We are a public research institute that tests navigation without satellites, and we buy by open tender.
We need a small unmanned flying wing, electrically driven and launched by hand, to carry our camera and computer.

1. Quantity and price: 100 a year. Aim for €4,000 each, without the items in need 4. The contract may pass to another bidder, so at most €6,000 of tooling may have to move with it.
2. Size: take-off mass 1,200 g and span at most 1,100 mm, so that one person can throw it.
3. Power: 45 minutes of flight on a charge, a 14.4 V supply and 250 W of propulsion.
4. Items we supply: a 55 × 88 mm computer board (holes 49.5 × 80 mm, 24 mm tall, 84 g, 15 W), a 14 mm square camera with M12 lens, and a 37 mm square autopilot (holes 30.5 mm apart).
5. Camera view: clear ahead, from 15° above the horizon to straight down, and level in banks up to 40°. The lens must take 10 g of filters.
6. Landing: on short grass or firm soil, without a runway, at 1 m/s sink, with propulsion and camera unharmed.
7. Strength: 25 N of lift on each wing, 230 mm from the centreline.
8. Crash: in a nose-first stop from 11 m/s within 100 mm, the battery must not reach the camera.
9. Transport: taken apart and rebuilt by one person without tools. Each piece fits into 600 × 550 × 250 mm.
10. Repair: parts that ordinary landings damage are changed on site with hand tools, because spares go through the same tender.
11. Climate: −15 to +40 °C, dry weather.
12. Reference data: a satellite position and compass heading, undisturbed by the aircraft's own currents. Control and live video reach 8 km.
13. Safety: propulsion stays dead until it is armed from outside.

**Design reasoning**

Stations (y) run aft from the nose ring's front face, x runs sideways from the centreline, and z runs up from the thrust line.

## What the brief fixes

A wing area of 0.20 m² puts 1,200 g at 6 kg/m². At a lift coefficient of 0.8 it stalls near 11 m/s, about the speed of a firm throw. The wing root must take 25 N × (230 − 42) mm = 4.7 N·m. In the crash case a 285 g pack pushes forward with 0.285 × 11² / (2 × 0.1) = 172 N.

## Camera in front, propeller behind

| Choice | Taken | Set aside | What decides |
|---|---|---|---|
| Propeller | behind the tail | at the nose | blades would cross the camera's view |
| Blades | fixed, 8 × 4.5 inch | folding | a folded lower blade can drop open as the airflow dies |
| Wing | two panels on tubes | one piece | a 1 m wing does not fit the 600 mm box |
| Wing shell | sintered nylon, 0.8 mm skin | moulded composite; cut foam | moulds break the tooling limit; foam needs every seat for hinge, spar and plug glued in |

Foam would be lighter. The price aim, which hand work on so many seats would strain, outweighed that, and the mass pays for it; check 2 reopens the choice.

## Keeping the blades off the grass

A fixed propeller can stop upright, so the ground must clear its whole 101.6 mm radius. The tail skid reaches 124 mm below the thrust line, which leaves 22 mm on a level touch. The blade tip is 117 mm behind the heel. An 8° flare takes 117 × tan 8° = 16 mm of that and leaves 5 to 6 mm on hard ground. Turf that gives 10 mm under the skid would use that up, so the autopilot must be set to hold the flare to 5°, which leaves 2 mm.

Drag on so deep a skid pulls its front off the belly and presses its back on. A 16 × 1.5 mm tab therefore passes through the skin and is bonded to a floor frame. The back spreads to a 40 mm buttress under the hull's end frame. A 25 mm nose skid keeps the parked nose ring about 6 mm off the ground.

## Wings that come off by hand

A 10 × 8 mm carbon tube crosses the hull at y 246, and a 6 × 4 mm tube at y 352. If the larger tube takes all 4.7 N·m, its section modulus of 58 mm³ gives 81 MPa. A 6 × 4 mm tube there would see 276 MPa and bend 5.7 times as far.

Nylon shrinks more than carbon. From 20 to −15 °C that is 391 × 35 × 0.00011 = 1.5 mm over the main tube, and the blind sleeves leave 3 mm. A captive thumb screw from below locks each wing to a tongue on the hull. Spring pins at the root connect servo and receiver by themselves.

Each panel is longer than the build chamber available, so it is made in two sections, bonded at x 275 over a swept 6 mm tube and a dowel. The tip with its fin is screwed on, because a fin touches when a wing drops about 8°.

## What each axis needs

- **Propeller.** 11 N of static thrust from a 203 mm disc takes 129 W in theory, and about 200 W at 65% efficiency. The motor's peak of 0.15 N·m at 13,000 rpm gives 204 W, so the margin is thin: the thrust has to be measured on a stand, and a stronger motor chosen if it falls short. The 114 mm pitch caps speed at 25 m/s.
- **Elevons.** At 25 m/s the pressure is 383 Pa. With a hinge coefficient of 0.5, 383 × 0.0085 m² × 0.033 m × 0.5 = 0.05 N·m. The servo gives 0.15 N·m at the surface, 0.37 at peak. A 2 mm carbon rod carries each elevon in brass bushes beside the horn and an eye at mid-span.
- **Camera tilt.** Camera and filter, 15.5 g taken at the lens front 23 mm out, need at most 3.5 mN·m. The direct-drive motor is rated at 12.
- **Camera roll.** The same mass hanging down, plus the tilt motor off the centreline, needs about 5 mN·m against 20. Both gimbal motors run on their own bearings.

## Pack, boards and leads

The pack lies on a slotted tray under the front hatch and is shifted to set the balance. Ahead of it stand 10 mm of foam and a bulkhead, whose frame is held by six M2.5 screws: 172 / 6 = 29 N each. The 12.6 mm between pack and foam is balancing room. A pack free to close it in a crash would strike with at least 172 × (12.6 + 10) / 10 = 389 N, so a block of stiff PET foam fills it, trimmed once the balance is set and taped to the soft foam. Even at the 344 N of check 8 its 1,530 mm² bear only 0.22 MPa; such foam, at 100 kg/m³, takes over 1 MPa.

The computer sits under the rear hatch, hooked under two posts in front and screwed to two standoffs behind. Air enters under the nose and leaves under the tail and through the motor mount. The satellite receiver sits in the starboard wing, 125 mm off the centreline, away from drive motor, gimbal and pack.

Camera leads run along the tilt axis and through the hollow roll motor, so they only twist. Everything for the nose ends in one 26-way plug, whose loom lets the nose come out before it is unplugged. Beside the pack, the leads lie in hooks on the hull's sides.

## Materials and processes at 100 a year

| Pieces | Material | Process | What it asks of the shape |
|---|---|---|---|
| Hull, tail cone, motor mount, hatches, nose rings and frame, fork, skids, small holders and covers | PA12 | sintered | openings for powder, brass inserts for threads |
| Wings, tips, elevons | PA12 (wings: see check 2) | sintered | windows in ribs and ends |
| Dome | polycarbonate | thermoformed | drafted rim, one plug as tool |
| Battery and electronics trays | plywood | laser-cut | flat |
| Motor plate; gimbal base | aluminium 5052-H32; 6061-T6 | laser-cut, tumbled | flat |
| Pushrods; hatch pins | stainless steel 304; spring steel 301 | cut wire | straight |
| Gasket, pads, pack buffer; pack block | soft foam; stiff PET foam | laser-cut | flat; the block is trimmed with a knife |
| Belly strip | PET | laser-cut | flat |
| Power board | FR4 | etched, four layers | – |

Bought parts include carbon tubes, motors, servos, speed controller, radios, pack, latches, connectors and ISO screws.

## Building and servicing it

1. Set the inserts and bond the tail cone to the hull.
2. Fit the motor on its plate and mount.
3. Slide the trays in through the nose; fit boards through the hatch openings.
4. Screw in the nose frame, then the finished nose.
5. Build each wing with tip, elevon, servo and linkage; slide it on and lock it.
6. Fit computer, pack with its block, and hatches; fix the skids; fit the propeller last.

To change a tip, take out the set screw in the fin, push out the hinge rod from its open inner end, then undo the tip's one screw.

## Check against the brief

1. **Price and tooling:** not costed; a priced parts list has to come before release. Sintering and laser cutting without moulds serve both aims, as do stock tubes. The dome's plug is the only forming tool.
2. **Mass: missed.** The estimate is 1,380 g, 180 g over, mostly from sintered nylon; that raises the stall speed to nearly 12 m/s. The wings must go to cut foam with nylon only at the seats; the weight saved and the hand work's price have to be worked out. Taking 180 g out some 75 mm behind the balance point moves it 180 × 75 / 1,200 = 11 mm forward, and the pack already stands against its rear stop, so the new wings must carry their lift further forward. **Span:** met, 1,000 mm.
3. **Endurance:** to be tested. 60.5 Wh over 45 minutes allows 80 W; cruise is estimated at under 70 W. **Supply:** met, 14.4 V. **Drive:** 15 A × 16.8 V = 252 W on a charged pack, but at most 216 W at 14.4 V. The buyer must say whether that counts; if not, motor, propeller and XT30 must suit 17.4 A.
4. **Supplied items:** met: seats for 55 × 88 and 37 mm boards with holes 49.5 × 80 and 30.5 mm apart, 9 mm free above the computer, and a 14.1 × 14.2 mm camera pocket.
5. **View:** pointing up and in banks is met, with 20° and ±45°. Pointing straight down isn't shown: the tilt's 90° count from the thrust line, and level flight holds the nose up. That angle has to be worked out and added to the tilt's range. A clear view straight down is **missed**: the nose ring cuts it off beyond about 18° aft of the lens axis. The tilt axis must move forward in a longer dome, as far as the lens's field of view asks; that too shifts the balance forward, and the new wings must allow for it. **Filters:** met, by the torque above, if they stand no more than 4 mm ahead of the lens.
6. **Landing:** to be tested. Estimates are 64 N on turf and 130 N on firm soil. Hard ground may bring 340 N and crush the buttress tips slightly. Turf that gives 10 mm under the nose skid would reach the nose ring, so that skid must become deeper.
7. **Lift:** the spar meets it at 81 MPa, against over 500 for carbon tube; the nylon seats and their bond to the foam are to be tested.
8. **Crash:** to be tested in a real stop from 11 m/s, with the balancing room filled; 172 N is the steady force, and springy foam can double it to 344 N.
9. **Transport:** met. The hull is 525 × 203 × 202 mm with the blades crosswise; a wing is about 480 × 410 × 90 mm. Only thumb screws are turned.
10. **Repair:** met for tips and propeller; **missed for the skids**, which are bonded. They must be screwed on instead, with a joint worked out for the landing loads.
11. **Climate:** the spar fit allows for −15 °C; the pack's capacity in the cold and the computer's cooling at +40 °C are to be tested.
12. **Reference data and 8 km link:** to be tested. Control and video have separate radios and upright whips. The starboard servo's lead passes 54 mm behind the compass, so the heading has to hold with servos and motor at full load.
13. **Arming:** to be tested with the supplied autopilot, which must keep its outputs locked until a lit switch low on the nose's port side is pressed. The blades follow the throwing hand, so the autopilot must also be set to hold the motor still until 0.5 s after it senses the throw. A throw to 11 m/s over 1 m takes 2 × 1 / 11 = 0.18 s, and the blades pass the hand 0.02 s later. From the hand's release to the motor's start, 0.32 s, the aircraft would fall 0.5 m without any lift; the height really lost has to be tested. The model still lacks the changes to wings, dome, camera tilt and skids, and its release waits for all four.

Two weak spots remain. The fins are small, so the nose returns into the wind only softly. Hinge and linkage have an estimated 1° of play before the servo adds its own. Before release, the fin area has to be worked out with the new wings, the play measured, and flutter ruled out up to 1.2 times the fastest dive allowed.

design.py (build123d, millimetres) builds the pieces and their assembly, and ends with product, the parts list, where each made piece names the folder of its shop programs. Part 1 of 4:

FILE: design.py
"""Flying-wing research UAV: sintered nylon airframe, two elevons, pusher propeller, two-axis camera gimbal.

Stations are measured from the bezel's front face: y aft, x toward the port tip, z up from the thrust line.
"""
import math
from functools import cache

from build123d import *


PROP_R = 101.6                          # 8 inch propeller
THRUST_LINE = 124
SLIP, SLIDE = 0.2, 0.3                  # on the diameter of a sintered bore: for a spigot or a bonded tube; for a spar or pin that slides in it
SEAM, HATCH_SEAM = 0.3, 0.5             # round lugs and covers; round the hatches
LEAD_IN = 0.5
CLEAR = {1.6: 1.8, 2: 2.4, 2.5: 2.9, 3: 3.4}
INSERT_LENGTH = {2: 3, 2.5: 4, 3: 4}    # heat-set brass inserts, for a hole 1 larger than their thread
SUNK_HEAD = 2.24                        # ISO 10642 head over thread

# Fuselage: round at the nose, a chamfered box from the bridge aft
HULL_R, HULL_WALL = 43, 1
HULL_FRONT, ROUND_END, BOX_START, HULL_END = 51, 96, 215, 372
BOX_HALF, BOX_FLAT = 42, 22
MOUTH_R, MOUTH_LENGTH = 40.2, 14
COLLAR_SCREW_Y, FRAME_SCREW_Y, SHELF_SCREW_Y = 60, 84, 122
NOSE_SCREWS = [(COLLAR_SCREW_Y, 0), (COLLAR_SCREW_Y, 180)]
FRAME_SCREWS = [(FRAME_SCREW_Y, a) for a in (45, 135, 225, 315)] + [(SHELF_SCREW_Y, 0), (SHELF_SCREW_Y, 180)]
INLET_Y, INLET_ANGLES, VENT = 105, (222, 234, 306, 318), (22, 4)   # cooling air
END_FRAME_DEPTH, END_FRAME_T = 5.5, 1.5
GUIDE_Y, GUIDE_X, GUIDE_Z = (165, 205), 37.8, (-14, -1)           # open hooks that keep the leads clear of the pack
STRIP_Y, STRIP = 257, (36, 80, 0.5)
NOSE_SKID, NOSE_SKID_PEGS = [(53, -44), (72, -67), (96, -68), (115, -44)], (76, 92)      # keeps the bezel off the ground
TAIL_SKID, TAIL_SKID_PEG = [(300, -43), (342, 1 - THRUST_LINE), (366, -THRUST_LINE), (HULL_END, -52)], 359   # lands first, and keeps the propeller off the ground
NOSE_SKID_W, TAIL_SKID_W = (12, 12), (18, 8)                      # at the root and at the sole
SKID_WALL, SKID_SOLE, SKID_PEG = 1, 2, 3
SKID_RIB, SKID_LEDGE = 24.5, 3          # the cross walls' reach under the belly, and the width of the bonded face
SKID_SLOT = 4.2                         # the rear peg's slot in the hull, fore and aft
SKID_FRAME, SKID_TAB = (1.4, 10), (16, 1.5, 10)                   # a floor frame over the tail skid's front edge, and the tab that is bonded to it
SKID_BUTTRESS = 40                      # the width that the tail skid's back spreads to under the end frame
SKID_TAB_Y = TAIL_SKID[0][0] + SKID_FRAME[0] + (SKID_TAB[1] + SLIP) / 2
GRIP_X, GRIP_Y, GRIP_TOP, GRIP_LENGTH = 34, 272, -13, 44          # finger recesses for the launch, under the wing
SPINE_X, SPINE_END, SPINE_SEAM = 8, 435, (0.5, 0.2)               # two fine seams from the rear hatch down the tail cone
DENT_Y, DENT = (318, 342), (3, 0.25)                              # in the upper side edges: width and depth

# Tail cone and motor mount: station, half width, half top flat, half height, half side flat
NECK_START, NECK_END, COWL_END = 442, 450, 456
NECK_HALF, NECK_FLAT, COWL_D = 17, 7, 34.5
TAIL_ROWS = [(HULL_END, BOX_HALF, BOX_FLAT, BOX_HALF, BOX_FLAT), (418, 25.5, 15.5, 23.5, 12.5), (NECK_START, NECK_HALF, NECK_FLAT, NECK_HALF, NECK_FLAT)]
MOUNT_SCREW_Y, MOUNT_SCREW_SEAT = 432.5, 16
SPIGOT_D, SPIGOT_BORE, SPIGOT_START = 28, 25.2, 428
MOTOR_Y, MOTOR_PLATE_T, COWL_BORE, COWL_SILL = 453, 2, 30.4, -7   # the cowl is open below its sill, for leads and air
PLATE_HOLES = [(12.3, 0), (0, 12.3), (-12.3, 0), (0, -12.3)]
MOTOR_HOLES = [(r * math.cos(math.radians(a)), r * math.sin(math.radians(a))) for r, a in ((9.5, 45), (8, 135), (9.5, 225), (8, 315))]  # 16 x 19 motor cross
MOTOR_D, MOTOR_LENGTH, MOTOR_SHAFT_D = 35, 18, 5
ESC_Y, ESC_Z, ESC = 394, -12, (25, 36, 7)
PHASE_X, BULLET = (-9.5, -5.3, -1.1), (4, 6)                      # the controller's three 3.5 mm sockets
PHASE_D, PHASE_WINDOW_AT, PHASE_WINDOW = 2.3, (8.6, 425), (8, 14) # the motor's leads, and their way into the cone from below
OUTLET_Y, OUTLET_X = 400, (-8, 0, 8)
PROP_HUB_D, PROP_HUB_T, PROP_PITCH = 13, 8, 114                   # 8 x 4.5 inch
# radius, chord, thickness, offset across, offset aft
BLADE_ROWS = [(4, 8, 5, 0, 0), (12, 8.5, 3.6, 0, 0), (24, 11.5, 2.6, 1.2, 0.2), (40, 16, 2, 4.1, 0.6), (58, 13.5, 1.6, 3.7, 1.2),
              (76, 10.2, 1.2, 2.5, 1.9), (92, 6, 0.9, 1.6, 2.6), (PROP_R, 2.2, 0.6, 1.1, 3)]

# Hatches: outline seen from the side, (y, z); hinge axis; the latch's seam
HATCH_SILL = 24.5
FRONT_HATCH = [(117.5, 46), (131.5, HATCH_SILL), (233.5, HATCH_SILL), (236, BOX_HALF), (236, 46)]
REAR_HATCH = [(274, 46), (274, BOX_HALF), (286, HATCH_SILL), (354, HATCH_SILL), (361, 34), (363.2, BOX_HALF), (363.2, 46)]
FRONT_HINGE, REAR_HINGE = (116, 40.5), (367, 40)
FRONT_LUG_X, REAR_LUG_X, LUG_W, LUG_R = 12.5, 14, 7, 2.2
FRONT_SEAM, REAR_SEAM = 236, 274
HINGE_PIN_D, HINGE_PIN_LENGTH, LUG_BORE, LEDGE, HATCH_TRAVEL = 1.5, 32, 1.6, 3, 100
STUD_BORE, WASHER_T = 2.05, 0.3         # the latch's holes are then drilled to 2.1
STAY_D, STAY_EYE_Z, STAY_ANCHOR = 1, 37.8, (36, 21)               # cord, and its eyes on hatch and hull
STAY_Y = (204, 340)                     # the rear one is near its hinge, and too short to reach the computer's fan
COAX_EYE, COAX_HOLE = 18, 3             # from the hinge to the eye that holds the whip's lead
FRONT_ANTENNA_Y, REAR_ANTENNA_Y, WHIP_D, WHIP_HEIGHT = 200, 327, 1.2, 36
LATCH_SHEET, LATCH_PAD = 0.6, 2
LEVER_PIVOT, BAIL_PIVOT, BAIL_BAR = (3.2, 2.6), (9, 1.3), (-2.2, 1.15)   # from the seam and the hatch's top; shut, the link is 0.33 past dead centre
LATCH_PRELOAD = 0.45                    # the spring link is drawn so far into its keeper; 0.15 of it takes up the hinge's play
LEVER_W, LEVER_END, LEVER_TRAVEL, BAIL_W, BAIL_WIRE = 8.2, 16.5, 110, 10.4, 1
LATCH_STUDS = (7, 12.5)
LONG_KEEPER, SHORT_KEEPER = (13, 9), (8.2, 5.5)                   # from the seam to its end and to its screw
KEEPER_SINK = 0.8                       # a keeper lies so deep in the bridge, whose pocket takes the pull

# Wing
HALF_SPAN, FIN_T, TIP_JOINT, WING_START = 500, 6, 433, 21
APEX, LE_SWEEP = 110, 27
TE_INNER, TE_INNER_SWEEP, TE_OUTER, TE_SWEEP, TE_BLEND = 443.5, 23.5, 366.5, 14, 12
ROOT_THICK, TIP_THICK, TE_THICK = 30, 13.5, 1
CAMBER, REFLEX, WASHOUT = 0.19, 0.8, 2                            # 2% camber, reflexed behind 80% of the chord
SKIN, ROOT_WALL = 0.8, 1.1
ROOT_GAP, ROOT_LAND = 0.6, ((238, 282), (-4.5, 9.5))              # the root stands clear of hull and cone, and seats on one land beside the lock
SPAR_FLOAT = 0.5                        # beyond the outer spar's end, so that it does not hold the tip off its seat
SLEEVE_FLOAT = 1.5                      # beyond each end of main spar and joiner: the nylon shrinks in the cold, and the carbon does not
RIBS, RIB_WINDOWS, WEBS = (100, 162, 196, 275, 355), (0.13, 0.42, 0.68), (0.22, 0.56)   # stations, and shares of the chord
MAIN_SPAR_AT, MAIN_SPAR = (246, 2.5), (10, 8, 388)                # carbon tube: outside, bore, length
JOINER_AT, JOINER = (352, 0.5), (6, 4, 318)
OUTER_SPAR_X, OUTER_SPAR_Y, OUTER_SPAR_SWEEP, OUTER_SPAR = 165, 258, 23, (6, 4, 350)
DIMPLES = [(70, 3), (80, 3.5), (90, 3.5), (100, 3), (111, 5), (137, 5), (161, 5)]       # over the joiner: station, width
LOCK_X, LOCK_Y, LOCK_SEAT, LOCK_TONGUE = 62, 222, -11, (25, 10, 6)                      # a captive screw from below clamps each wing to a tongue
LOCK_SCREW, LOCK_THREAD, LOCK_WAIST, LOCK_FLOAT = 14, 4, 2.2, 0.8                       # it floats so far each way in the wing
RETAINER, RETAINER_SEAT, SHEATH_GAP = (6, 3, 1), -8.5, 0.6                              # the washer that keeps it captive lies loose in a well
ROOT_PLUG_AT, ROOT_BLOCK, ROOT_PIN = (272, 3), (13, 8, 5), 1                            # spring pins on flat pads, which carry no shear
ROOT_PITCH, ROOT_TAIL, ROOT_WINDOW = 2.54, 2, (10.5, 5.5)                               # the window clears all eight solder tails with their sleeves
RECEIVER_AT, RECEIVER_SEAT, RECEIVER_COVER, RECEIVER_PITCH = (-125, 218), -7.6, (38, 26), 31
RECEIVER_LEAD_AT = (-120, 11.2)                                                         # over the main spar
WING_JOINT, DOWEL_SHARE, DOWEL = RIBS[3], 0.765, (3, 5)           # a wing is longer than the sintering chamber: two sections, bonded flush
FIN_BLEND = [(-3, 0), (-1.4, 0.4), (-0.4, 1.2), (0.2, 2.4)]        # from the fin's inner face, and how far the skin swells there
FIN_OUTLINE = [(357, 3.5), (362, 8.5), (375, 13), (395, 19), (435, 29), (470, 34), (505, 34.5), (532, 31.5), (541.5, 25.5), (537, 18), (526.5, 8), (514, -2), (504, -12),
               (497, -25), (491, -42), (480, -53), (460, -55.5), (438, -53), (412, -43), (388, -29), (369, -13), (360, -3.5)]
FIN_WEB, FIN_RIM = 1.6, (2.5, 4)        # a solid plate, dished from outside; its rim's width at the face and at the floor
TIP_WINDOWS, FIN_VENTS, FIN_VENT_D = [(0.12, 16, 6), (0.5, 40, 6.5)], (0.12, 0.62), 4.5    # for the powder: share of the chord, length and height; holes in the fin
SPAR_INSERT, TIP_SCREW_SEAT = (3.9, 12, 5.4, 0.6), 10.5           # diameter, length and flange; from the outer spar's end to the head of the tip's screw

# Elevons and their linkage
ELEVON_X, ELEVON_Y, HINGE_SWEEP, ELEVON_GAP, ELEVON_TRAVEL = 173, 371, 16, 1.5, 20
NOSE_R, NOSE_BEVEL, HINGE_SETBACK = 2.2, 42, 2.6
HINGE_ROD_D, HINGE_ROD_X, HINGE_ROD_LENGTH = 2, 148, 360          # it ends short of its set screw, as the wing shrinks in the cold
HINGE_BORE_X = 163                                                # inboard of this the rod lies open from below, to be pushed out
HINGE_BUSH = (2.5, 2.05, 6)                                       # one on each side of the horn's gap, bonded in a sintered seat: outside, bore, length
HINGE_EYE_X, HINGE_EYE, ELEVON_RIBS = 303, (3, 7.6), (238, 368)   # the middle bearing's width and length
HINGE_END_PLAY = 0.25                   # the middle bearing alone holds the elevon along its swept hinge; both ends stand free
NOTCH_FLARE = (-3.4, -5)                # from and to these heights the elevon's notch opens out, to lead the bearing in
HORN_T, BALL_Y, BALL_Z, BALL_D = 3, 375.5, 16, 4.8
LINK_X, SERVO_Y, SERVO_Z, SERVO_ARM = 169, 292, 4.5, 13.5
SERVO, SERVO_NOSE, SERVO_SHAFT_IN, SERVO_LUG_PITCH, SERVO_LUG_X, SERVO_LUG_T = (17.5, 23, 12), 6, 5.5, 28, 14, 1.5
CLEVIS_LENGTH, BALL_LINK_LENGTH, ROD_D, ROD_GRIP = 25, 17, 2, 6
COVER_X, COVER_Y, COVER_SCREW, COVER_CREASE = (173, 189), (271, 346), (180.5, 341), 331
COVER_SEAT, TONGUE_Z, TONGUE = 4.5, 11, (8, 2.5, 1.2)
ARM_SLOT_X, ARM_SLOT_Y = 162.7, (281, 317)

# Nose
DOME_R, DOME_SET, DOME_DRAFT = 42.5, 5, 3                         # a hemisphere, its centre set back into the bezel
DOME_WALL = 1.8                         # what a 3 mm sheet leaves when it is drawn
BEZEL_R, FLARE_END, BEZEL_END, BEZEL_BORE_R = 45.5, 17, 29.5, 37.5
SOCKET_R, GASKET_Y, GASKET_T, GASKET_SQUEEZE = 40.9, 18, 3, 1
BAYONET_ANGLES, BAYONET_Y, BAYONET_TURN, LOCK_SCREW_Y = (90, 205, 335), 23, 14, 25      # unevenly spaced, so that it enters one way only
COLLAR_BORE_R, BULKHEAD_Y, BULKHEAD_T = 38.8, 42.5, 1.6
NOSE_SOCKET, NOSE_SOCKET_Y, NOSE_SOCKET_Z = (19, 6, 7), 54, 29    # all the nose's leads end in one socket in the collar's spigot
NOSE_FLANGE, NOSE_FLANGE_AT, NOSE_FLANGE_HOLES, NOSE_PLUG_GRIP = (32, 7, 1.5), 3, 27, 6
SHELF_T, GPS, GIMBAL_DRIVER, VIDEO_RADIO = 1.2, (22, 22, 8), (26, 26, 6), (44, 26, 1.6)
SHELF_BOARD_Y, SHELF_BOARD_X, VIDEO_HOLES, VIDEO_Z = 102, 17, (38, 19), 4.6
PACK_WALL_Y, PACK_WALL, PACK_RIB_X, BUFFER_T = 125.5, (40, 1.4), 10, 10                 # the bulkhead and foam that stop the pack in a crash
FRAME_GUSSET = (22, 14)                 # its reach from the ring's front, and its half height at the ring
SWITCH_Y, SWITCH_ANGLE, SWITCH_SEAT, SWITCH_D = 104, 340, 41.5, 7 # low on the port side
SWITCH_WALL, SWITCH_NUT = 2, (9, 2)

# Gimbal
TILT_Y, CAMERA, CAMERA_FRONT, CAMERA_DEPTH, LENS_D, LENS_FRONT = -7, 14, -8, 5.5, 14, -23
HOLDER, HOLDER_BACK, HOLDER_ROOF, HOLDER_WALL = 21.2, 4.5, 13.6, 1.2
CAMERA_SCREW_Y, LEAD_HOLE = -5.2, 4.5
CHEEK_X, CHEEK_T, CHEEK_FRONT, FORK_HALF, FORK_R = 11, 2.5, -19, 13, 35.5
STRUT_KNEE, STRUT_T, FORK_WINDOW = (28.5, -3), 1.6, [(14.5, 6.5), (25, 6.5), (25, -1), (19, -6), (14.5, -1)]
FORK_BACK, ROLL_MOTOR_Y, BASE_Y, BASE_T = 17, 19.5, 33, 1.5
BELL_X, TILT_BELL, TILT_BASE, TILT_WALL = 7.1, (20, 5.5), (14, 2.5), 1.8                # the tilt motor lies on the axis, inside the port cheek
TILT_ROTOR_HOLES, TILT_STATOR_HOLES, TILT_PILOT = 7, 9, 3
TILT_LEAD_SLOT = (3, 5.5)               # open to the wall's lower edge: width, and depth from the motor's seat, with room for the lead's bend
TILT_STOP, TILT_FINGER = (15.4, 1.6), (-1, -16.5)                 # from the tilt axis; pin and finger, met 4 degrees past either end of the tilt
FORK_LEAD_Y = 12.8                      # where the leads come back through the cheeks
ROLL_MOTOR_D, ROLL_BORE, ROLL_ROTOR_HOLES, ROLL_STATOR_HOLES = 28, 5, 12, 16
DAMPER, DAMPER_R, ROLL_STOP_R, ROLL_STOP_D = (7, 8), 27, 20, 3
BUSH_D = 7                              # round the leads that turn with the fork
ROLL_TRAVEL, TILT_UP, TILT_DOWN = 45, 20, 90

# Equipment bay
TRAY_Z, TRAY_T, TRAY_W, TRAY_SCREW_X = -26, 2, 58, 25.5
BATTERY_TRAY_Y, BATTERY_TRAY_SCREWS = (127, 217), (134, 211)
RADIO_TRAY_Y, RADIO_TRAY_SCREWS = (219, 360), (226, 355)
BATTERY, BATTERY_Y, PAD_T = (44, 75, 44), 187, 2.5                # against its rear stop; the balance is then at 18% of the mean chord
STRAP_W, STRAP_T, STRAP_SLOT = 16, 1, (2.4, 16.6)
PACK_STOP_Y, PACK_STOP, PACK_STOP_FOOT = 224.5, (1.4, 17), 3      # between pack and power board: thickness and height
POWER_BOARD, POWER_BOARD_Y, POWER_SPACER = (44, 84, 1.6), 269, 5
POWER_BOARD_HOLES = [(x, y) for y in (-38.5, 18) for x in (18.5, -18.5)]   # one pair under each hatch
PACK_PADS_AT, ESC_SOCKET_AT = (-6.5, -38), (9.5, -38)             # on the power board
XT60_Y, XT60_Z, XT60_FLANGE, XT60_HOLES = 233, 29.5, (32, 11, 2), 25    # the pack's socket hangs under the bridge, in the hatch's opening
XT60_PINS, XT30_PINS = (7.2, 2.4), (5, 1.8)                       # pitch, and hole in the board
BOARD_PLUGS = {"computer": (-13, 37), "autopilot": (9, 37.5), "port servo": (18, 5), "starboard servo": (-18, 5), "nose": (-18, -15)}
COMPUTER, COMPUTER_Y, COMPUTER_HOLES, COMPUTER_STANDOFF = (55, 88, 1.6), 300, (49.5, 80), 25
POST_X, POST_PEG, COMPUTER_SWING = 25.2, (4.8, 2.5), 25           # the computer's front edge hooks under two posts
POST_PAD, POST_PAD_Y, POST_PAD_SQUEEZE = (6, 7, 2), 2.3, 0.7      # foam holds that edge up against their lips
AUTOPILOT, AUTOPILOT_Y, AUTOPILOT_HOLES = (37, 37, 1.6), 334, 30.5
CONTROL_RADIO, CONTROL_RADIO_AT = (4, 24, 13), (318, 12)

SIDES = (1, -1)
X, Y, Z = Vector(1, 0, 0), Vector(0, 1, 0), Vector(0, 0, 1)
FROM_BASE = (Align.CENTER, Align.CENTER, Align.MIN)
FROM_TOP = (Align.CENTER, Align.CENTER, Align.MAX)
CUT, KEEP = Mode.SUBTRACT, Mode.INTERSECT


def sin(angle):
    return math.sin(math.radians(angle))


def cos(angle):
    return math.cos(math.radians(angle))


def tan(angle):
    return math.tan(math.radians(angle))


def radial(angle):
    """The way out from the thrust line, from +x toward +z."""
    return Vector(cos(angle), 0, sin(angle))


def station(y):
    """A cross-section: sketched in x and z, extruded forward."""
    return Plane.XZ.offset(-y)


def rib_plane(x):
    """A side view: sketched in y and z, extruded toward the port tip."""
    return Plane.YZ.offset(x)


def corners(width, length, y=0):
    return [(i * width / 2, y + j * length / 2) for j in (-1, 1) for i in SIDES]


def pad(xs, ys, zs, mode=Mode.ADD):
    """A rectangular pad or pocket between limits."""
    with Locations((min(xs), min(ys), min(zs))):
        Box(*(abs(b - a) for a, b in (xs, ys, zs)), align=Align.MIN, mode=mode)


def boss(start, way, d, length, mode=Mode.ADD):
    """A round boss or, cut, a plain hole."""
    with Locations(Plane(start, z_dir=way)):
        Cylinder(d / 2, length, align=FROM_BASE, mode=mode)


def countersink(mouth, way, d, head, mode=Mode.ADD):
    """A 90 degree cone from the head's size at the mouth down to d, and room for the head above it."""
    with Locations(Plane(mouth, z_dir=way)):
        Cone(head / 2, d / 2, (head - d) / 2, align=FROM_BASE, mode=mode)
        Cylinder(head / 2, 1, align=FROM_TOP, mode=mode)


def bore(mouth, way, d, depth, mode=Mode.ADD):
    """A bore with a lead-in."""
    boss(mouth, way, d, depth, mode)
    countersink(mouth, way, d, d + 2 * LEAD_IN, mode)


def insert_hole(mouth, way, thread, depth, mode=Mode.ADD):
    """The seat of a heat-set insert, with room behind it for the screw's tip."""
    # The hole is the size that the insert's maker asks; the knurl, 0.5 larger, melts into it and is left off the insert
    boss(Vector(mouth) - way, way, thread + 1, INSERT_LENGTH[thread] + 1, mode)
    boss(mouth, way, CLEAR[thread], depth, mode)


def turned(profile, axis=Axis.Y):
    """Revolves an outline of (radius, place along the axis)."""
    with BuildSketch(Plane.XY if axis == Axis.Y else Plane.XZ) as section:
        Polygon(*profile, align=None)
    revolve(section.sketch, axis)


# ---------------------------------------------------------------- skin

def octagon(y, half, flat, top, side, inset=0):
    half, top, flat, side = half - inset, top - inset, flat - inset * tan(22.5), side - inset * tan(22.5)
    quarter = [(half, side), (flat, top), (-flat, top), (-half, side)]
    return Wire.make_polygon([(x, y, z) for x, z in quarter + [(-x, -z) for x, z in quarter]])


@cache
def barrel(inset=0, past=0):
    """The fuselage's body: a circle that blends into the chamfered box, whose corners fade out toward the nose."""
    corner, r = math.degrees(math.atan2(BOX_FLAT, BOX_HALF)), HULL_R - inset
    angles = [turn + a for turn in (0, 90, 180, 270) for a in (corner, 90 - corner)] + [360 + corner]
    circle = Wire([Edge.make_three_point_arc(*(radial(t) * r + Y * ROUND_END for t in (a, (a + b) / 2, b))) for a, b in zip(angles, angles[1:])])
    box = [octagon(y, *TAIL_ROWS[0][1:], inset) for y in (BOX_START, HULL_END + past)]
    nose = [circle.moved(Pos(0, HULL_FRONT - past - ROUND_END, 0)), circle]
    return Solid.make_loft(nose + box, ruled=True)


@cache
def cone(inset=0):
    return Solid.make_loft([octagon(*row, inset) for row in TAIL_ROWS], ruled=True)


def leading_edge(x):
    return APEX + x * tan(LE_SWEEP)


def trailing_edge(x):
    inner, outer = TE_INNER - x * tan(TE_INNER_SWEEP), TE_OUTER + x * tan(TE_SWEEP)
    return max(inner, outer) + max(TE_BLEND - abs(inner - outer), 0) ** 2 / (4 * TE_BLEND)


def on_chord(x, share):
    return leading_edge(x) + share * (trailing_edge(x) - leading_edge(x))


def section_at(x, y):
    """Height of the mean line and half the thickness: a four-digit thickness form on a reflexed mean line, washed out toward the tip."""
    chord = trailing_edge(x) - leading_edge(x)
    s = max((y - leading_edge(x)) / chord, 0)
    thick = ROOT_THICK + (TIP_THICK - ROOT_THICK) * (x - HULL_R) / (HALF_SPAN - HULL_R)
    half = 5 * thick * (0.2969 * s ** 0.5 - 0.126 * s - 0.3516 * s ** 2 + 0.2843 * s ** 3 - 0.1036 * s ** 4) + s * TE_THICK / 2
    return chord * (s - REFLEX) * (tan(WASHOUT * x / HALF_SPAN) - CAMBER * s * (1 - s)), half


def wing_top(x, y):
    return sum(section_at(x, y))


def aerofoil(x, grow=0):
    steps = 12
    points = []
    for k in range(-steps, steps + 1):
        y = on_chord(x, 1 - cos(90 * k / steps))
        mean, half = section_at(x, y)
        swell = grow * min(abs(k) / 3, 1)
        points.append(Vector(x, y + 0.3 * grow * (2 * abs(k) / steps - 1), mean + math.copysign(half + swell, k)))
    return Wire([Edge.make_spline(points, parameters=list(range(len(points)))), Edge.make_line(points[-1], points[0])])


def aerofoil_room(x):
    """The section inside the skin, which leaves the nose and the trailing edge solid."""
    front, back, steps = leading_edge(x) + 2, trailing_edge(x) - 7.5, 12
    sides = []
    for side in SIDES:
        points = []
        for k in range(steps + 1):
            y = front + (back - front) * k * (k + 3) / (steps * (steps + 3))
            here, next_on = (mean + side * half for mean, half in (section_at(x, y), section_at(x, y + 0.01)))
            points.append(Vector(x, y, here - side * SKIN * math.hypot(1, (next_on - here) / 0.01 / cos(LE_SWEEP))))
        sides.append(points)
    upper, lower = sides
    spline = lambda points: Edge.make_spline(points, parameters=list(range(steps + 1)))
    return Wire([spline(upper), Edge.make_line(upper[-1], lower[-1]), spline(lower[::-1]), Edge.make_line(lower[0], upper[0])])


@cache
def wing_body(section=aerofoil):
    return Solid.make_loft([section(x) for x in range(20, HALF_SPAN + 1, 20)])


HINGE_WAY = Vector(cos(HINGE_SWEEP), sin(HINGE_SWEEP), 0)
OUTER_SPAR_START = Vector(OUTER_SPAR_X, OUTER_SPAR_Y, section_at(OUTER_SPAR_X, OUTER_SPAR_Y)[0])
OUTER_SPAR_WAY = Vector(cos(OUTER_SPAR_SWEEP), sin(OUTER_SPAR_SWEEP), -OUTER_SPAR_START.Z / OUTER_SPAR[2]).normalized()
SERVO_FLOOR, SERVO_SEAT = SERVO_Z - SERVO[2] / 2, SERVO_Z - SERVO_LUG_T / 2
SERVO_SCREWS = [(LINK_X + SERVO_LUG_X, SERVO_Y - SERVO_SHAFT_IN + SERVO[1] / 2 + side * SERVO_LUG_PITCH / 2) for side in SIDES]


def on_hinge(x):
    return Vector(x, ELEVON_Y + HINGE_SETBACK / cos(HINGE_SWEEP) + (x - ELEVON_X) * tan(HINGE_SWEEP), 0)


WING_BUSH_AT = on_hinge(ELEVON_X - 0.4) - HINGE_WAY * HINGE_BUSH[2]
ELEVON_BUSH_AT = on_hinge(ELEVON_X + ELEVON_GAP + 0.4)


def hinge_plane(x):
    """Square to the hinge: x aft, y up."""
    return Plane(on_hinge(x), x_dir=Z.cross(HINGE_WAY), z_dir=HINGE_WAY)


def at_hinge_eye(front, back, height, width, mode=Mode.ADD):
    with Locations(hinge_plane(HINGE_EYE_X)):
        with Locations(((front + back) / 2, 0)):
            Box(back - front, height, width, mode=mode)


def rod_trough(x, width, top, mode=Mode.ADD):
    """Along the hinge rod's inner end, from below."""
    with Locations(hinge_plane(x)):
        with Locations((0, top)):
            Box(width, 10, (HINGE_BORE_X - x) / HINGE_WAY.X, align=(Align.CENTER, Align.MAX, Align.MIN), mode=mode)


def at_root_plug(start, end, width, height, mode=Mode.ADD):
    y, z = ROOT_PLUG_AT
    pad((start, end), (y - width / 2, y + width / 2), (z - height / 2, z + height / 2), mode)


def dowel_at(x):
    y = on_chord(x, DOWEL_SHARE)
    return Vector(x, y, section_at(x, y)[0])


def dowel(x):
    """With the spar, it sets the twist of a bonded joint."""
    with Locations(Plane(dowel_at(x) + OUTER_SPAR_WAY, z_dir=-OUTER_SPAR_WAY)):
        Cylinder(DOWEL[0] / 2, DOWEL[1], align=FROM_BASE)
        with Locations((0, 0, DOWEL[1])):
            Cone(DOWEL[0] / 2, DOWEL[0] / 2 - LEAD_IN, LEAD_IN, align=FROM_BASE)


def dowel_hole(x):
    boss(dowel_at(x) + OUTER_SPAR_WAY * 2, -OUTER_SPAR_WAY, DOWEL[0] + SLIP, DOWEL[1] + 3, CUT)


def on_outer_spar(x):
    return OUTER_SPAR_START + OUTER_SPAR_WAY * ((x - OUTER_SPAR_X) / OUTER_SPAR_WAY.X)


def elevon_bay(grow=0):
    """The notch in the wing's plan that the elevon swings in."""
    with BuildSketch(Plane.XY.offset(-30)) as plan:
        front = [(x, ELEVON_Y - grow / cos(HINGE_SWEEP) + (x - ELEVON_X) * tan(HINGE_SWEEP)) for x in (ELEVON_X - grow, HALF_SPAN)]
        Polygon(*front, (HALF_SPAN, 550), (ELEVON_X - grow, 550), align=None)
    return plan.sketch


def rib(x, windows=RIB_WINDOWS):
    """A rib's blank, with windows that lighten it and let the powder out."""
    with BuildSketch(rib_plane(x)) as blank:
        with Locations((on_chord(x, 0.5), 0)):
            Rectangle(400, 60)
        for share in windows:
            y = on_chord(x, share)
            mean, half = section_at(x, y)
            with Locations((y, mean)):
                SlotOverall(0.12 * (trailing_edge(x) - leading_edge(x)), max(2 * half - 9, 4.2), mode=CUT)
    return blank.sketch


def web(share, stations):
    """A spanwise shear web through the given ribs, with two windows in each bay."""
    ends = [Vector(x, on_chord(x, share), 0) for x in (stations[0], stations[-1])]
    way = (ends[1] - ends[0]).normalized()
    with BuildSketch(Plane(ends[0], x_dir=way, z_dir=way.cross(Z))) as blank:
        Rectangle((ends[1] - ends[0]).length, 60, align=(Align.MIN, Align.CENTER))
        for a, b in zip(stations, stations[1:]):
            for x in (a + (b - a) * k for k in (0.28, 0.72)):
                run = (x - stations[0]) / way.X
                mean, half = section_at(x, ends[0].Y + run * way.Y)
                with Locations((run, mean)):
                    SlotOverall(0.32 * (b - a), 2 * half - 8, mode=CUT)
    return blank.sketch


# ---------------------------------------------------------------- wing

@cache
def wing_panel():
    """The port wing from the root to the tip cap: skins, ribs, webs and the seats of spars and servo."""
    root, (reach, wide, thick) = BOX_HALF, LOCK_TONGUE
    sleeves = [(place, d, length / 2 + SLEEVE_FLOAT) for place, (d, _, length) in ((MAIN_SPAR_AT, MAIN_SPAR), (JOINER_AT, JOINER))]
    with BuildPart() as frame:
        for x in RIBS:
            extrude(rib(x), SKIN if x == WING_JOINT else SKIN / 2, both=True)
        for x in (WING_JOINT, TIP_JOINT):
            boss(dowel_at(x) - OUTER_SPAR_WAY * DOWEL[1], OUTER_SPAR_WAY, DOWEL[0] + 2.4, DOWEL[1] + 2.5)
        extrude(rib(TIP_JOINT - SKIN - 0.3, (0.13, 0.47)), SKIN + 1)
        for share in WEBS:
            extrude(web(share, RIBS[2:] + (TIP_JOINT,)), SKIN)
        for (y, z), d, end in sleeves:                            # sleeves, tied to both skins
            boss((30, y, z), X, d + SLIDE + 2 * SKIN, end - 27)
            pad((30, end + 4), (y - SKIN / 2, y + SKIN / 2), (-30, 30))
        for x, width in DIMPLES:                                  # the skin is doubled behind each dimple
            boss((x, JOINER_AT[0], wing_top(x, JOINER_AT[0]) - SKIN - 0.6), Z, width + 2, 3)
        for x in (OUTER_SPAR_X + 2, *RIBS[2:], TIP_JOINT - 3):    # collars that the outer spar is bonded in
            boss(on_outer_spar(x) - OUTER_SPAR_WAY * 5.5, OUTER_SPAR_WAY, OUTER_SPAR[0] + 2.4, 11)
        tie = on_outer_spar(OUTER_SPAR_X + 3)                     # a short rib and a shelf pass the outer spar's load to the main spar and both skins
        pad((tie.X - 1, tie.X + 1), (MAIN_SPAR_AT[0], tie.Y + 6.5), (-30, 30))
        pad((RIBS[1], tie.X), (MAIN_SPAR_AT[0], OUTER_SPAR_Y), (tie.Z - 1, tie.Z + 1))
        for x in RIBS[:2]:                                        # the servo lead's way
            boss((x - 2, *ROOT_PLUG_AT), X, 10, 4, CUT)
        for y in (361, 371):                                      # powder leaves the bay behind the joiner
            boss((RIBS[0] - 2, y, section_at(RIBS[0], y)[0]), X, 5, 4, CUT)
        sheath = wide / 2 + SHEATH_GAP                            # for the lock's tongue
        pad((root, root + reach + SHEATH_GAP + 1), (LOCK_Y - sheath - 0.9, LOCK_Y + sheath + 0.9), (-thick / 2 - 1, thick / 2 + SHEATH_GAP + 0.9))
        at_root_plug(root, root + ROOT_BLOCK[2] + 1.2, *(size + 2.2 for size in ROOT_BLOCK[:2]))
        boss(on_hinge(RIBS[1] - 1), HINGE_WAY, 6.5, 14)
        rod_trough(HINGE_ROD_X - 4, HINGE_ROD_D + 2.6, 2.2)
        at_hinge_eye(-HINGE_EYE[1] - 1.2, 0, 30, HINGE_EYE[0] + 3)
        pad((LINK_X + SERVO_LUG_X - 1, LINK_X + SERVO_LUG_X + 1), [y for _, y in SERVO_SCREWS], (-30, SERVO_FLOOR))
        for x, y in SERVO_SCREWS:
            boss((x, y, SERVO_SEAT), -Z, 6.5, 20)
        pad((COVER_X[0], COVER_X[1]), (SERVO_Y - SERVO_SHAFT_IN - 0.1, SERVO_Y - SERVO_SHAFT_IN + SERVO[1] + 0.1), (SERVO_FLOOR - 0.1, 30), CUT)
        boss((*COVER_SCREW, COVER_SEAT), -Z, 6.5, 20)
        pad((COVER_X[0] + 1, COVER_X[1] - 1), (COVER_Y[0] - 4.5, COVER_Y[0]), (TONGUE_Z - 1.4, 30))
        pad((RIBS[1], COVER_X[0]), (ARM_SLOT_Y[1], COVER_CREASE + 2), (wing_top(LINK_X, ARM_SLOT_Y[1]) - 4.5, 30))
    with BuildPart() as room:
        add(wing_body(aerofoil_room))
        pad((WING_START + 3, TIP_JOINT + 1), (0, 600), (-50, 50), KEEP)
        add(barrel(-ROOT_GAP - ROOT_WALL), mode=CUT)
        add(cone(-ROOT_GAP - ROOT_WALL), mode=CUT)
        extrude(elevon_bay(SKIN), 60, mode=CUT)
        add(frame.part, mode=CUT)
    with BuildPart() as wing:
        add(wing_body())
        pad((WING_START, TIP_JOINT), (0, 600), (-50, 50), KEEP)
        add(barrel(-ROOT_GAP), mode=CUT)
        add(cone(-ROOT_GAP), mode=CUT)
        extrude(elevon_bay(), 60, mode=CUT)
        add(room.part, mode=CUT)
        pad((root, root + ROOT_GAP + ROOT_WALL / 2), *ROOT_LAND)
        boss((LOCK_X, LOCK_Y, LOCK_SEAT), Z, RETAINER[0] + 2 * LOCK_FLOAT + 3, -thick / 2 - LOCK_SEAT)
        with BuildPart(mode=CUT):                                 # bores and openings
            for (y, z), d, end in sleeves:
                bore((root, y, z), X, d + SLIDE, end - root)
                boss((end - 0.5, y, z), X, 4, 6)
            for y, d in ((190, 16), (310, 14), (380, 5)):             # powder leaves through the root rib
                boss((30, y, section_at(HULL_R, y)[0]), X, d, 16)
            pad((root - 1, root + reach + SHEATH_GAP), (LOCK_Y - sheath, LOCK_Y + sheath), (-thick / 2, thick / 2 + SHEATH_GAP))
            boss((LOCK_X, LOCK_Y, LOCK_SEAT), Z, LOCK_WAIST + 2 * LOCK_FLOAT, -LOCK_SEAT)
            boss((LOCK_X, LOCK_Y, RETAINER_SEAT), Z, RETAINER[0] + 2 * LOCK_FLOAT, -RETAINER_SEAT)   # the screw's thread drops into this well, clear of the tongue
            at_root_plug(root - 1, root + ROOT_BLOCK[2], *(size + SLIP for size in ROOT_BLOCK[:2]))
            at_root_plug(root, root + ROOT_BLOCK[2] + 2, *ROOT_WINDOW)
            boss(OUTER_SPAR_START, OUTER_SPAR_WAY, OUTER_SPAR[0] + SLIP, OUTER_SPAR[2])
            bore(WING_BUSH_AT + HINGE_WAY * HINGE_BUSH[2], -HINGE_WAY, HINGE_BUSH[0] + SLIP, HINGE_BUSH[2])
            boss(on_hinge(ELEVON_X), -HINGE_WAY, HINGE_ROD_D + SLIDE, ELEVON_X - HINGE_BORE_X + 2)
            rod_trough(HINGE_ROD_X, HINGE_ROD_D + 0.6, 1.3)
            rod_trough(HINGE_ROD_X - 3, 1.2, 1.3)                     # a pick goes in here, behind the rod's end
            at_hinge_eye(-HINGE_EYE[1], 0, HINGE_EYE[0] + SEAM, HINGE_EYE[0] + SEAM)
            with BuildSketch(Plane.XY.offset(COVER_SEAT)):            # the servo bay's opening and the arm's slot
                with Locations((sum(COVER_X) / 2, sum(COVER_Y) / 2)):
                    RectangleRounded(COVER_X[1] - COVER_X[0] + SEAM, COVER_Y[1] - COVER_Y[0] + SEAM, 1.1)
                with Locations((ARM_SLOT_X, ARM_SLOT_Y[0])):
                    Rectangle(COVER_X[0] - ARM_SLOT_X + 1, ARM_SLOT_Y[1] - ARM_SLOT_Y[0], align=Align.MIN)
            extrude(amount=20)
            with BuildSketch(rib_plane(ARM_SLOT_X)):                  # ramp under the clevis
                start = ARM_SLOT_Y[1] - 1
                Polygon((start, wing_top(LINK_X, start) - 3.5), (COVER_CREASE + 1, wing_top(LINK_X, COVER_CREASE) + 0.2), (COVER_CREASE + 1, 30), (start, 30), align=None)
            extrude(amount=COVER_X[0] - ARM_SLOT_X + 1)
            middle = sum(COVER_X) / 2
            pad((middle - TONGUE[0] / 2 - SLIP, middle + TONGUE[0] / 2 + SLIP), (COVER_Y[0] - TONGUE[1] - 0.5, COVER_Y[0] + 1), (TONGUE_Z - 0.3, TONGUE_Z + TONGUE[2] + 0.1))
            for x, y in SERVO_SCREWS:
                insert_hole((x, y, SERVO_SEAT), -Z, 2, 4.5)
            insert_hole((*COVER_SCREW, COVER_SEAT), -Z, 2, 5)
            depth = 0.15
            for x, width in DIMPLES:
                r = width ** 2 / (8 * depth)
                with Locations(Pos(x, JOINER_AT[0], wing_top(x, JOINER_AT[0]) + r - depth) * Rot(0, 90, 0) * Rot(0, 0, 180)):
                    Sphere(r)
    return wing.part


@cache
def make_port_inner_wing():
    with BuildPart() as section:
        add(wing_panel())
        pad((0, WING_JOINT), (0, 600), (-50, 50), KEEP)
        dowel_hole(WING_JOINT)
    return section.part


@cache
def make_port_outer_wing():
    with BuildPart() as section:
        add(wing_panel())
        pad((WING_JOINT, HALF_SPAN), (0, 600), (-50, 50), KEEP)
        dowel(WING_JOINT)
        dowel_hole(TIP_JOINT)
    return section.part


ROD_PLUG_AT = on_hinge(HALF_SPAN - 0.7)
OUTER_SPAR_END = OUTER_SPAR_START + OUTER_SPAR_WAY * OUTER_SPAR[2]
TIP_SCREW_AT = OUTER_SPAR_END + OUTER_SPAR_WAY * TIP_SCREW_SEAT

@cache
def make_port_tip():
    """A wear part: it slides onto the outer spar, a dowel clocks it, and one screw into the spar's end draws it against the wing."""
    fin_x, collar = HALF_SPAN - FIN_T, OUTER_SPAR[0] + 2.6
    with BuildSketch(rib_plane(fin_x)) as fin:
        with BuildLine():
            edge = Spline(*FIN_OUTLINE, periodic=True)
        make_face()
    with BuildPart() as dish:
        for x, rim in zip((HALF_SPAN + 0.1, fin_x + FIN_WEB), FIN_RIM):
            with BuildSketch(rib_plane(x)):
                with BuildLine():
                    Spline(*[edge @ (k / 60) + (edge % (k / 60)).cross(Z) * rim for k in range(60)], periodic=True)
                make_face()
        loft(ruled=True)
        boss(on_hinge(fin_x - 2), HINGE_WAY, 7.5, 12, CUT)
        boss(OUTER_SPAR_END, OUTER_SPAR_WAY, collar + 1, TIP_SCREW_SEAT + 1, CUT)
    with BuildPart() as plate:
        extrude(fin.sketch, FIN_T)
        fillet(plate.edges().filter_by(GeomType.LINE, reverse=True), 1.2)
        add(dish.part, mode=CUT)
    with BuildPart() as room:
        add(wing_body(aerofoil_room))
        pad((TIP_JOINT + 1.2, fin_x - 0.2), (0, 600), (-50, 50), KEEP)
        boss(on_outer_spar(TIP_JOINT + 3) - OUTER_SPAR_WAY * 5.5, OUTER_SPAR_WAY, collar, 11, CUT)
        boss(OUTER_SPAR_END - OUTER_SPAR_WAY * 8, OUTER_SPAR_WAY, collar, 20, CUT)
        for x in (TIP_JOINT - 1, fin_x - 5):
            boss(on_hinge(x), HINGE_WAY, 4.4, 13, CUT)
    with BuildPart() as tip:
        add(Solid.make_loft([aerofoil(TIP_JOINT), *(aerofoil(fin_x + x, swell) for x, swell in FIN_BLEND)], ruled=True))
        add(plate.part)
        add(room.part, mode=CUT)
        dowel(TIP_JOINT)
        with BuildPart(mode=CUT):
            boss(OUTER_SPAR_START, OUTER_SPAR_WAY, OUTER_SPAR[0] + SLIDE, OUTER_SPAR[2] + SPAR_INSERT[3] + SPAR_FLOAT)
            for mouth in (on_outer_spar(TIP_JOINT + 1), OUTER_SPAR_END - OUTER_SPAR_WAY * 8):
                countersink(mouth, OUTER_SPAR_WAY, OUTER_SPAR[0] + SLIDE, OUTER_SPAR[0] + SLIDE + 2 * LEAD_IN)
            boss(OUTER_SPAR_END, OUTER_SPAR_WAY, CLEAR[3], TIP_SCREW_SEAT)
            boss(TIP_SCREW_AT, OUTER_SPAR_WAY, 6.6, 6)
            boss(on_hinge(TIP_JOINT - 2), HINGE_WAY, HINGE_ROD_D + SLIDE, 80)
            insert_hole(ROD_PLUG_AT, -HINGE_WAY, 3, INSERT_LENGTH[3])   # a set screw here keeps the hinge rod in
            with BuildSketch(rib_plane(TIP_JOINT - 1)):               # the cap is one straight room, blown through from the joint rib to the fin
                for share, length, height in TIP_WINDOWS:
                    y = on_chord(TIP_JOINT, share)
                    with Locations((y, section_at(TIP_JOINT, y)[0])):
                        SlotOverall(length, height)
            extrude(amount=3)
            for share in FIN_VENTS:
                y = on_chord(fin_x, share)
                boss((fin_x - 1, y, section_at(fin_x, y)[0]), X, FIN_VENT_D, FIN_WEB + 2)
    return tip.part


def elevon_nose(inset=0):
    """The elevon's section about its hinge: a round nose, bevelled above and below so that it clears the wing."""
    r = NOSE_R - inset
    with BuildSketch(hinge_plane(ELEVON_X - 20)) as nose:
        touch = Vector(-r * cos(NOSE_BEVEL), r * sin(NOSE_BEVEL))
        out = touch + Vector(sin(NOSE_BEVEL), cos(NOSE_BEVEL)) * 20
        with BuildLine():
            ThreePointArc((touch.X, -touch.Y), (-r, 0), touch)
            Polyline(touch, out, (70, out.Y), (70, -out.Y), (out.X, -out.Y), (touch.X, -touch.Y))
        make_face()
    return nose.sketch


@cache
def make_port_elevon():
    inner, outer = ELEVON_X + ELEVON_GAP, TIP_JOINT - ELEVON_GAP
    with BuildPart() as room:
        extrude(elevon_nose(SKIN), 320, dir=HINGE_WAY)
        pad((inner + HORN_T + 1, outer - 3), (0, 600), (-50, 50), KEEP)
        add(wing_body(aerofoil_room), mode=KEEP)
        for x in ELEVON_RIBS:                                     # bearing ribs; the powder passes behind them
            pad((x - 1.5, x + 1.5), (0, on_hinge(x).Y + 7), (-20, 20), CUT)
        at_hinge_eye(-5, 6.5, 30, HINGE_EYE[0] + 6, CUT)
        boss(ELEVON_BUSH_AT, HINGE_WAY, 2 * NOSE_R + 0.2, HINGE_BUSH[2] + 1.5, CUT)
    with BuildPart() as elevon:
        extrude(elevon_nose(), 320, dir=HINGE_WAY)
        pad((inner, outer), (0, 600), (-50, 50), KEEP)
        add(wing_body(), mode=KEEP)
        add(room.part, mode=CUT)
        with BuildSketch(rib_plane(inner)):                       # horn
            root = on_hinge(inner).Y
            with Locations((BALL_Y, BALL_Z)):
                Circle(3)
            Polygon((root + 2, 2), (root + 14, 2), (BALL_Y + 2.7, BALL_Z + 1.3), (BALL_Y - 3, BALL_Z), (root + 1, 7), align=None)
        extrude(amount=HORN_T)
        notch, (top, bottom) = HINGE_EYE[0] + HINGE_END_PLAY, NOTCH_FLARE
        at_hinge_eye(-5, NOSE_R + 0.5, 30, notch, CUT)            # notch for the middle bearing
        with BuildSketch(Plane(on_hinge(HINGE_EYE_X), x_dir=HINGE_WAY, z_dir=HINGE_WAY.cross(Z))):
            with Locations((0, top)):
                Trapezoid(notch + 2 * (top - bottom), top - bottom, 45, align=(Align.CENTER, Align.MAX))
        extrude(amount=NOSE_R + 0.5, both=True, mode=CUT)
        boss(ELEVON_BUSH_AT, HINGE_WAY, HINGE_ROD_D + SLIDE, 280, CUT)
        boss(ELEVON_BUSH_AT - HINGE_WAY, HINGE_WAY, HINGE_BUSH[0] + SLIP, HINGE_BUSH[2] + 1, CUT)
        countersink(ELEVON_BUSH_AT, HINGE_WAY, HINGE_BUSH[0] + SLIP, HINGE_BUSH[0] + SLIP + 0.4, CUT)
        boss((inner - 1, BALL_Y, BALL_Z), X, 2.2, HORN_T + 2, CUT)
        for x in (inner - 1, outer - 5):                          # powder holes
            with BuildSketch(rib_plane(x)):
                with Locations((on_hinge(x + 3).Y + 8.5, 0)):
                    SlotOverall(8, 4.1 if x < TIP_JOINT / 2 else 2.8)
            extrude(amount=HORN_T + 3.5, mode=CUT)
    return elevon.part


def make_hinge_eye():
    """The elevon's middle bearing; bonded into the wing with the rod through it."""
    width, length = HINGE_EYE
    with BuildPart() as eye:
        with BuildSketch():
            Circle(NOSE_R)
            Rectangle(length, width, align=(Align.MAX, Align.CENTER))
        extrude(amount=width / 2, both=True)
        Cylinder((HINGE_ROD_D + SLIDE) / 2, width, mode=CUT)
        for side in SIDES:
            countersink((0, 0, side * width / 2), -Z * side, HINGE_ROD_D + SLIDE, HINGE_ROD_D + 0.8, CUT)
    return eye.part


@cache
def make_port_servo_cover():
    middle = sum(COVER_X) / 2
    with BuildPart() as cover:
        with BuildSketch():
            with Locations((middle, sum(COVER_Y) / 2)):
                RectangleRounded(COVER_X[1] - COVER_X[0] - SEAM, COVER_Y[1] - COVER_Y[0] - SEAM, 1)
        extrude(amount=30)
        add(wing_body().moved(Pos(0, 0, -1.2)), mode=CUT)
        boss((*COVER_SCREW, COVER_SEAT), Z, 8, 10)
        pad((middle - TONGUE[0] / 2, middle + TONGUE[0] / 2), (COVER_Y[0] + SEAM, COVER_Y[0] + 3), (TONGUE_Z, 30))
        add(wing_body(), mode=KEEP)
        pad((middle - TONGUE[0] / 2, middle + TONGUE[0] / 2), (COVER_Y[0] - TONGUE[1], COVER_Y[0] + 1), (TONGUE_Z, TONGUE_Z + TONGUE[2]))
        boss((*COVER_SCREW, 0), Z, CLEAR[2], 20, CUT)
        boss((*COVER_SCREW, COVER_SEAT + 2), Z, 4.6, 20, CUT)
        boss((COVER_X[0] - 1, COVER_CREASE, wing_top(middle, COVER_CREASE) + 0.3), Vector(1, 0, (wing_top(middle + 1, COVER_CREASE) - wing_top(middle - 1, COVER_CREASE)) / 2), 1.8, 13, CUT)
    return cover.part


def mirrored(piece):
    with BuildPart() as other:
        mirror(piece, about=Plane.YZ)
    return other.part


RECEIVER_SCREWS = [(RECEIVER_AT[0] + side * RECEIVER_PITCH / 2, RECEIVER_AT[1], RECEIVER_SEAT) for side in SIDES]


def receiver_bay(top, grow=0):
    """The receiver cover's plan."""
    with BuildSketch(Plane.XY.offset(top)) as plan:
        with Locations(RECEIVER_AT):
            RectangleRounded(*(size + 2 * grow for size in RECEIVER_COVER), 4 + grow)
    return plan.sketch


def make_starboard_inner_wing():
    """The port one mirrored, with a bay for the satellite receiver in its underside."""
    with BuildPart() as seat:
        extrude(receiver_bay(RECEIVER_SEAT + 1, SEAM + 1), -6)
        for place in RECEIVER_SCREWS:
            boss(place, Z, 6.5, 4.2)
        add(mirrored(wing_body().moved(Pos(0, 0, SKIN / 2))), mode=KEEP)
    with BuildPart() as section:
        add(mirrored(make_port_inner_wing()))
        add(seat.part)
        extrude(receiver_bay(RECEIVER_SEAT, SEAM), -6, mode=CUT)
        with Locations((*RECEIVER_AT, RECEIVER_SEAT)):
            Box(GPS[0] + 1.5, GPS[1] + 1.5, 4, mode=CUT)
        for place in RECEIVER_SCREWS:
            insert_hole(place, Z, 2, 5, CUT)
        boss((RECEIVER_LEAD_AT[0], MAIN_SPAR_AT[0] - 1, RECEIVER_LEAD_AT[1]), Y, 5, 2, CUT)
    return section.part


def make_receiver_cover():
    """Flush with the wing's underside; the receiver stands on it and looks up through the skin."""
    with BuildPart() as cover:
        extrude(receiver_bay(RECEIVER_SEAT), -6)
        add(mirrored(wing_body()), mode=KEEP)
        for place in RECEIVER_SCREWS:
            boss(place, -Z, CLEAR[2], 6, CUT)
            boss(Vector(place) - Z, -Z, 4.6, 6, CUT)
    return cover.part


def make_starboard_outer_wing():
    return mirrored(make_port_outer_wing())


def make_starboard_tip():
    return mirrored(make_port_tip())


def make_starboard_elevon():
    return mirrored(make_port_elevon())


def make_starboard_servo_cover():
    return mirrored(make_port_servo_cover())


# ---------------------------------------------------------------- fuselage

def hatch_outline(points, grow=0):
    with BuildSketch(rib_plane(0)) as outline:
        Polygon(*points[:-1], (points[-1][0], 60), (points[0][0], 60), align=None)
        if grow:
            offset(amount=grow, kind=Kind.INTERSECTION)
    return outline.sketch


HATCHES = [(FRONT_HATCH, FRONT_HINGE, FRONT_LUG_X, 1), (REAR_HATCH, REAR_HINGE, REAR_LUG_X, -1)]
TRAY_SCREWS = [(side * TRAY_SCREW_X, y) for y in BATTERY_TRAY_SCREWS + RADIO_TRAY_SCREWS for side in SIDES]
LATCH_PLANES = [Plane((0, seam, BOX_HALF), x_dir=-X * way, z_dir=Z) for seam, way in ((FRONT_SEAM, 1), (REAR_SEAM, -1))]
KEEPER_SCREWS = [Vector(0, y, BOX_HALF - KEEPER_SINK) for y in (FRONT_SEAM + LONG_KEEPER[1], REAR_SEAM - SHORT_KEEPER[1])]
KEEPER_FACE = BAIL_BAR[0] + BAIL_WIRE / 2 - LATCH_PRELOAD
XT60_SCREWS = [Vector(side * XT60_HOLES / 2, XT60_Y, XT60_Z) for side in SIDES]
HULL_EYES = [(1, y) for y in STAY_Y] + [(-1, STAY_Y[1])]           # for the stays, and for the rear whip's lead
ROOT_SOCKET_X = BOX_HALF - ROOT_PIN
SWITCH_AT = Y * SWITCH_Y + radial(SWITCH_ANGLE) * SWITCH_SEAT
HEAD_R = HULL_R - 0.1                                             # countersunk heads lie just inside the round skin


def keeper_plan(plane, length, grow=0):
    with BuildSketch(plane) as plan:
        with Locations((0, -length - grow)):
            Rectangle(LEVER_W - 0.4 + 2 * grow, length + grow + KEEPER_FACE + LATCH_SHEET, align=(Align.CENTER, Align.MIN))
        fillet(plan.vertices().group_by(Axis.Y)[0], 3.8 if length > SHORT_KEEPER[0] else 1)
    return plan.sketch


def grip(side, wall=0):
    """A finger recess, seen from the side; the hand throws against its front wall."""
    with BuildSketch(rib_plane(side * (GRIP_X - wall))) as outline:
        with Locations((GRIP_Y, GRIP_TOP + wall)):
            RectangleRounded(GRIP_LENGTH + 2 * wall, 40, 5 + wall, align=(Align.CENTER, Align.MAX))
    return outline.sketch


def spine_seams(ends, under):
    """Two fine grooves in the top; under is the body at their depth."""
    with BuildPart() as seams:
        for side in SIDES:
            pad((side * SPINE_X - SPINE_SEAM[0] / 2, side * SPINE_X + SPINE_SEAM[0] / 2), ends, (0, 50))
        add(under, mode=CUT)
    return seams.part
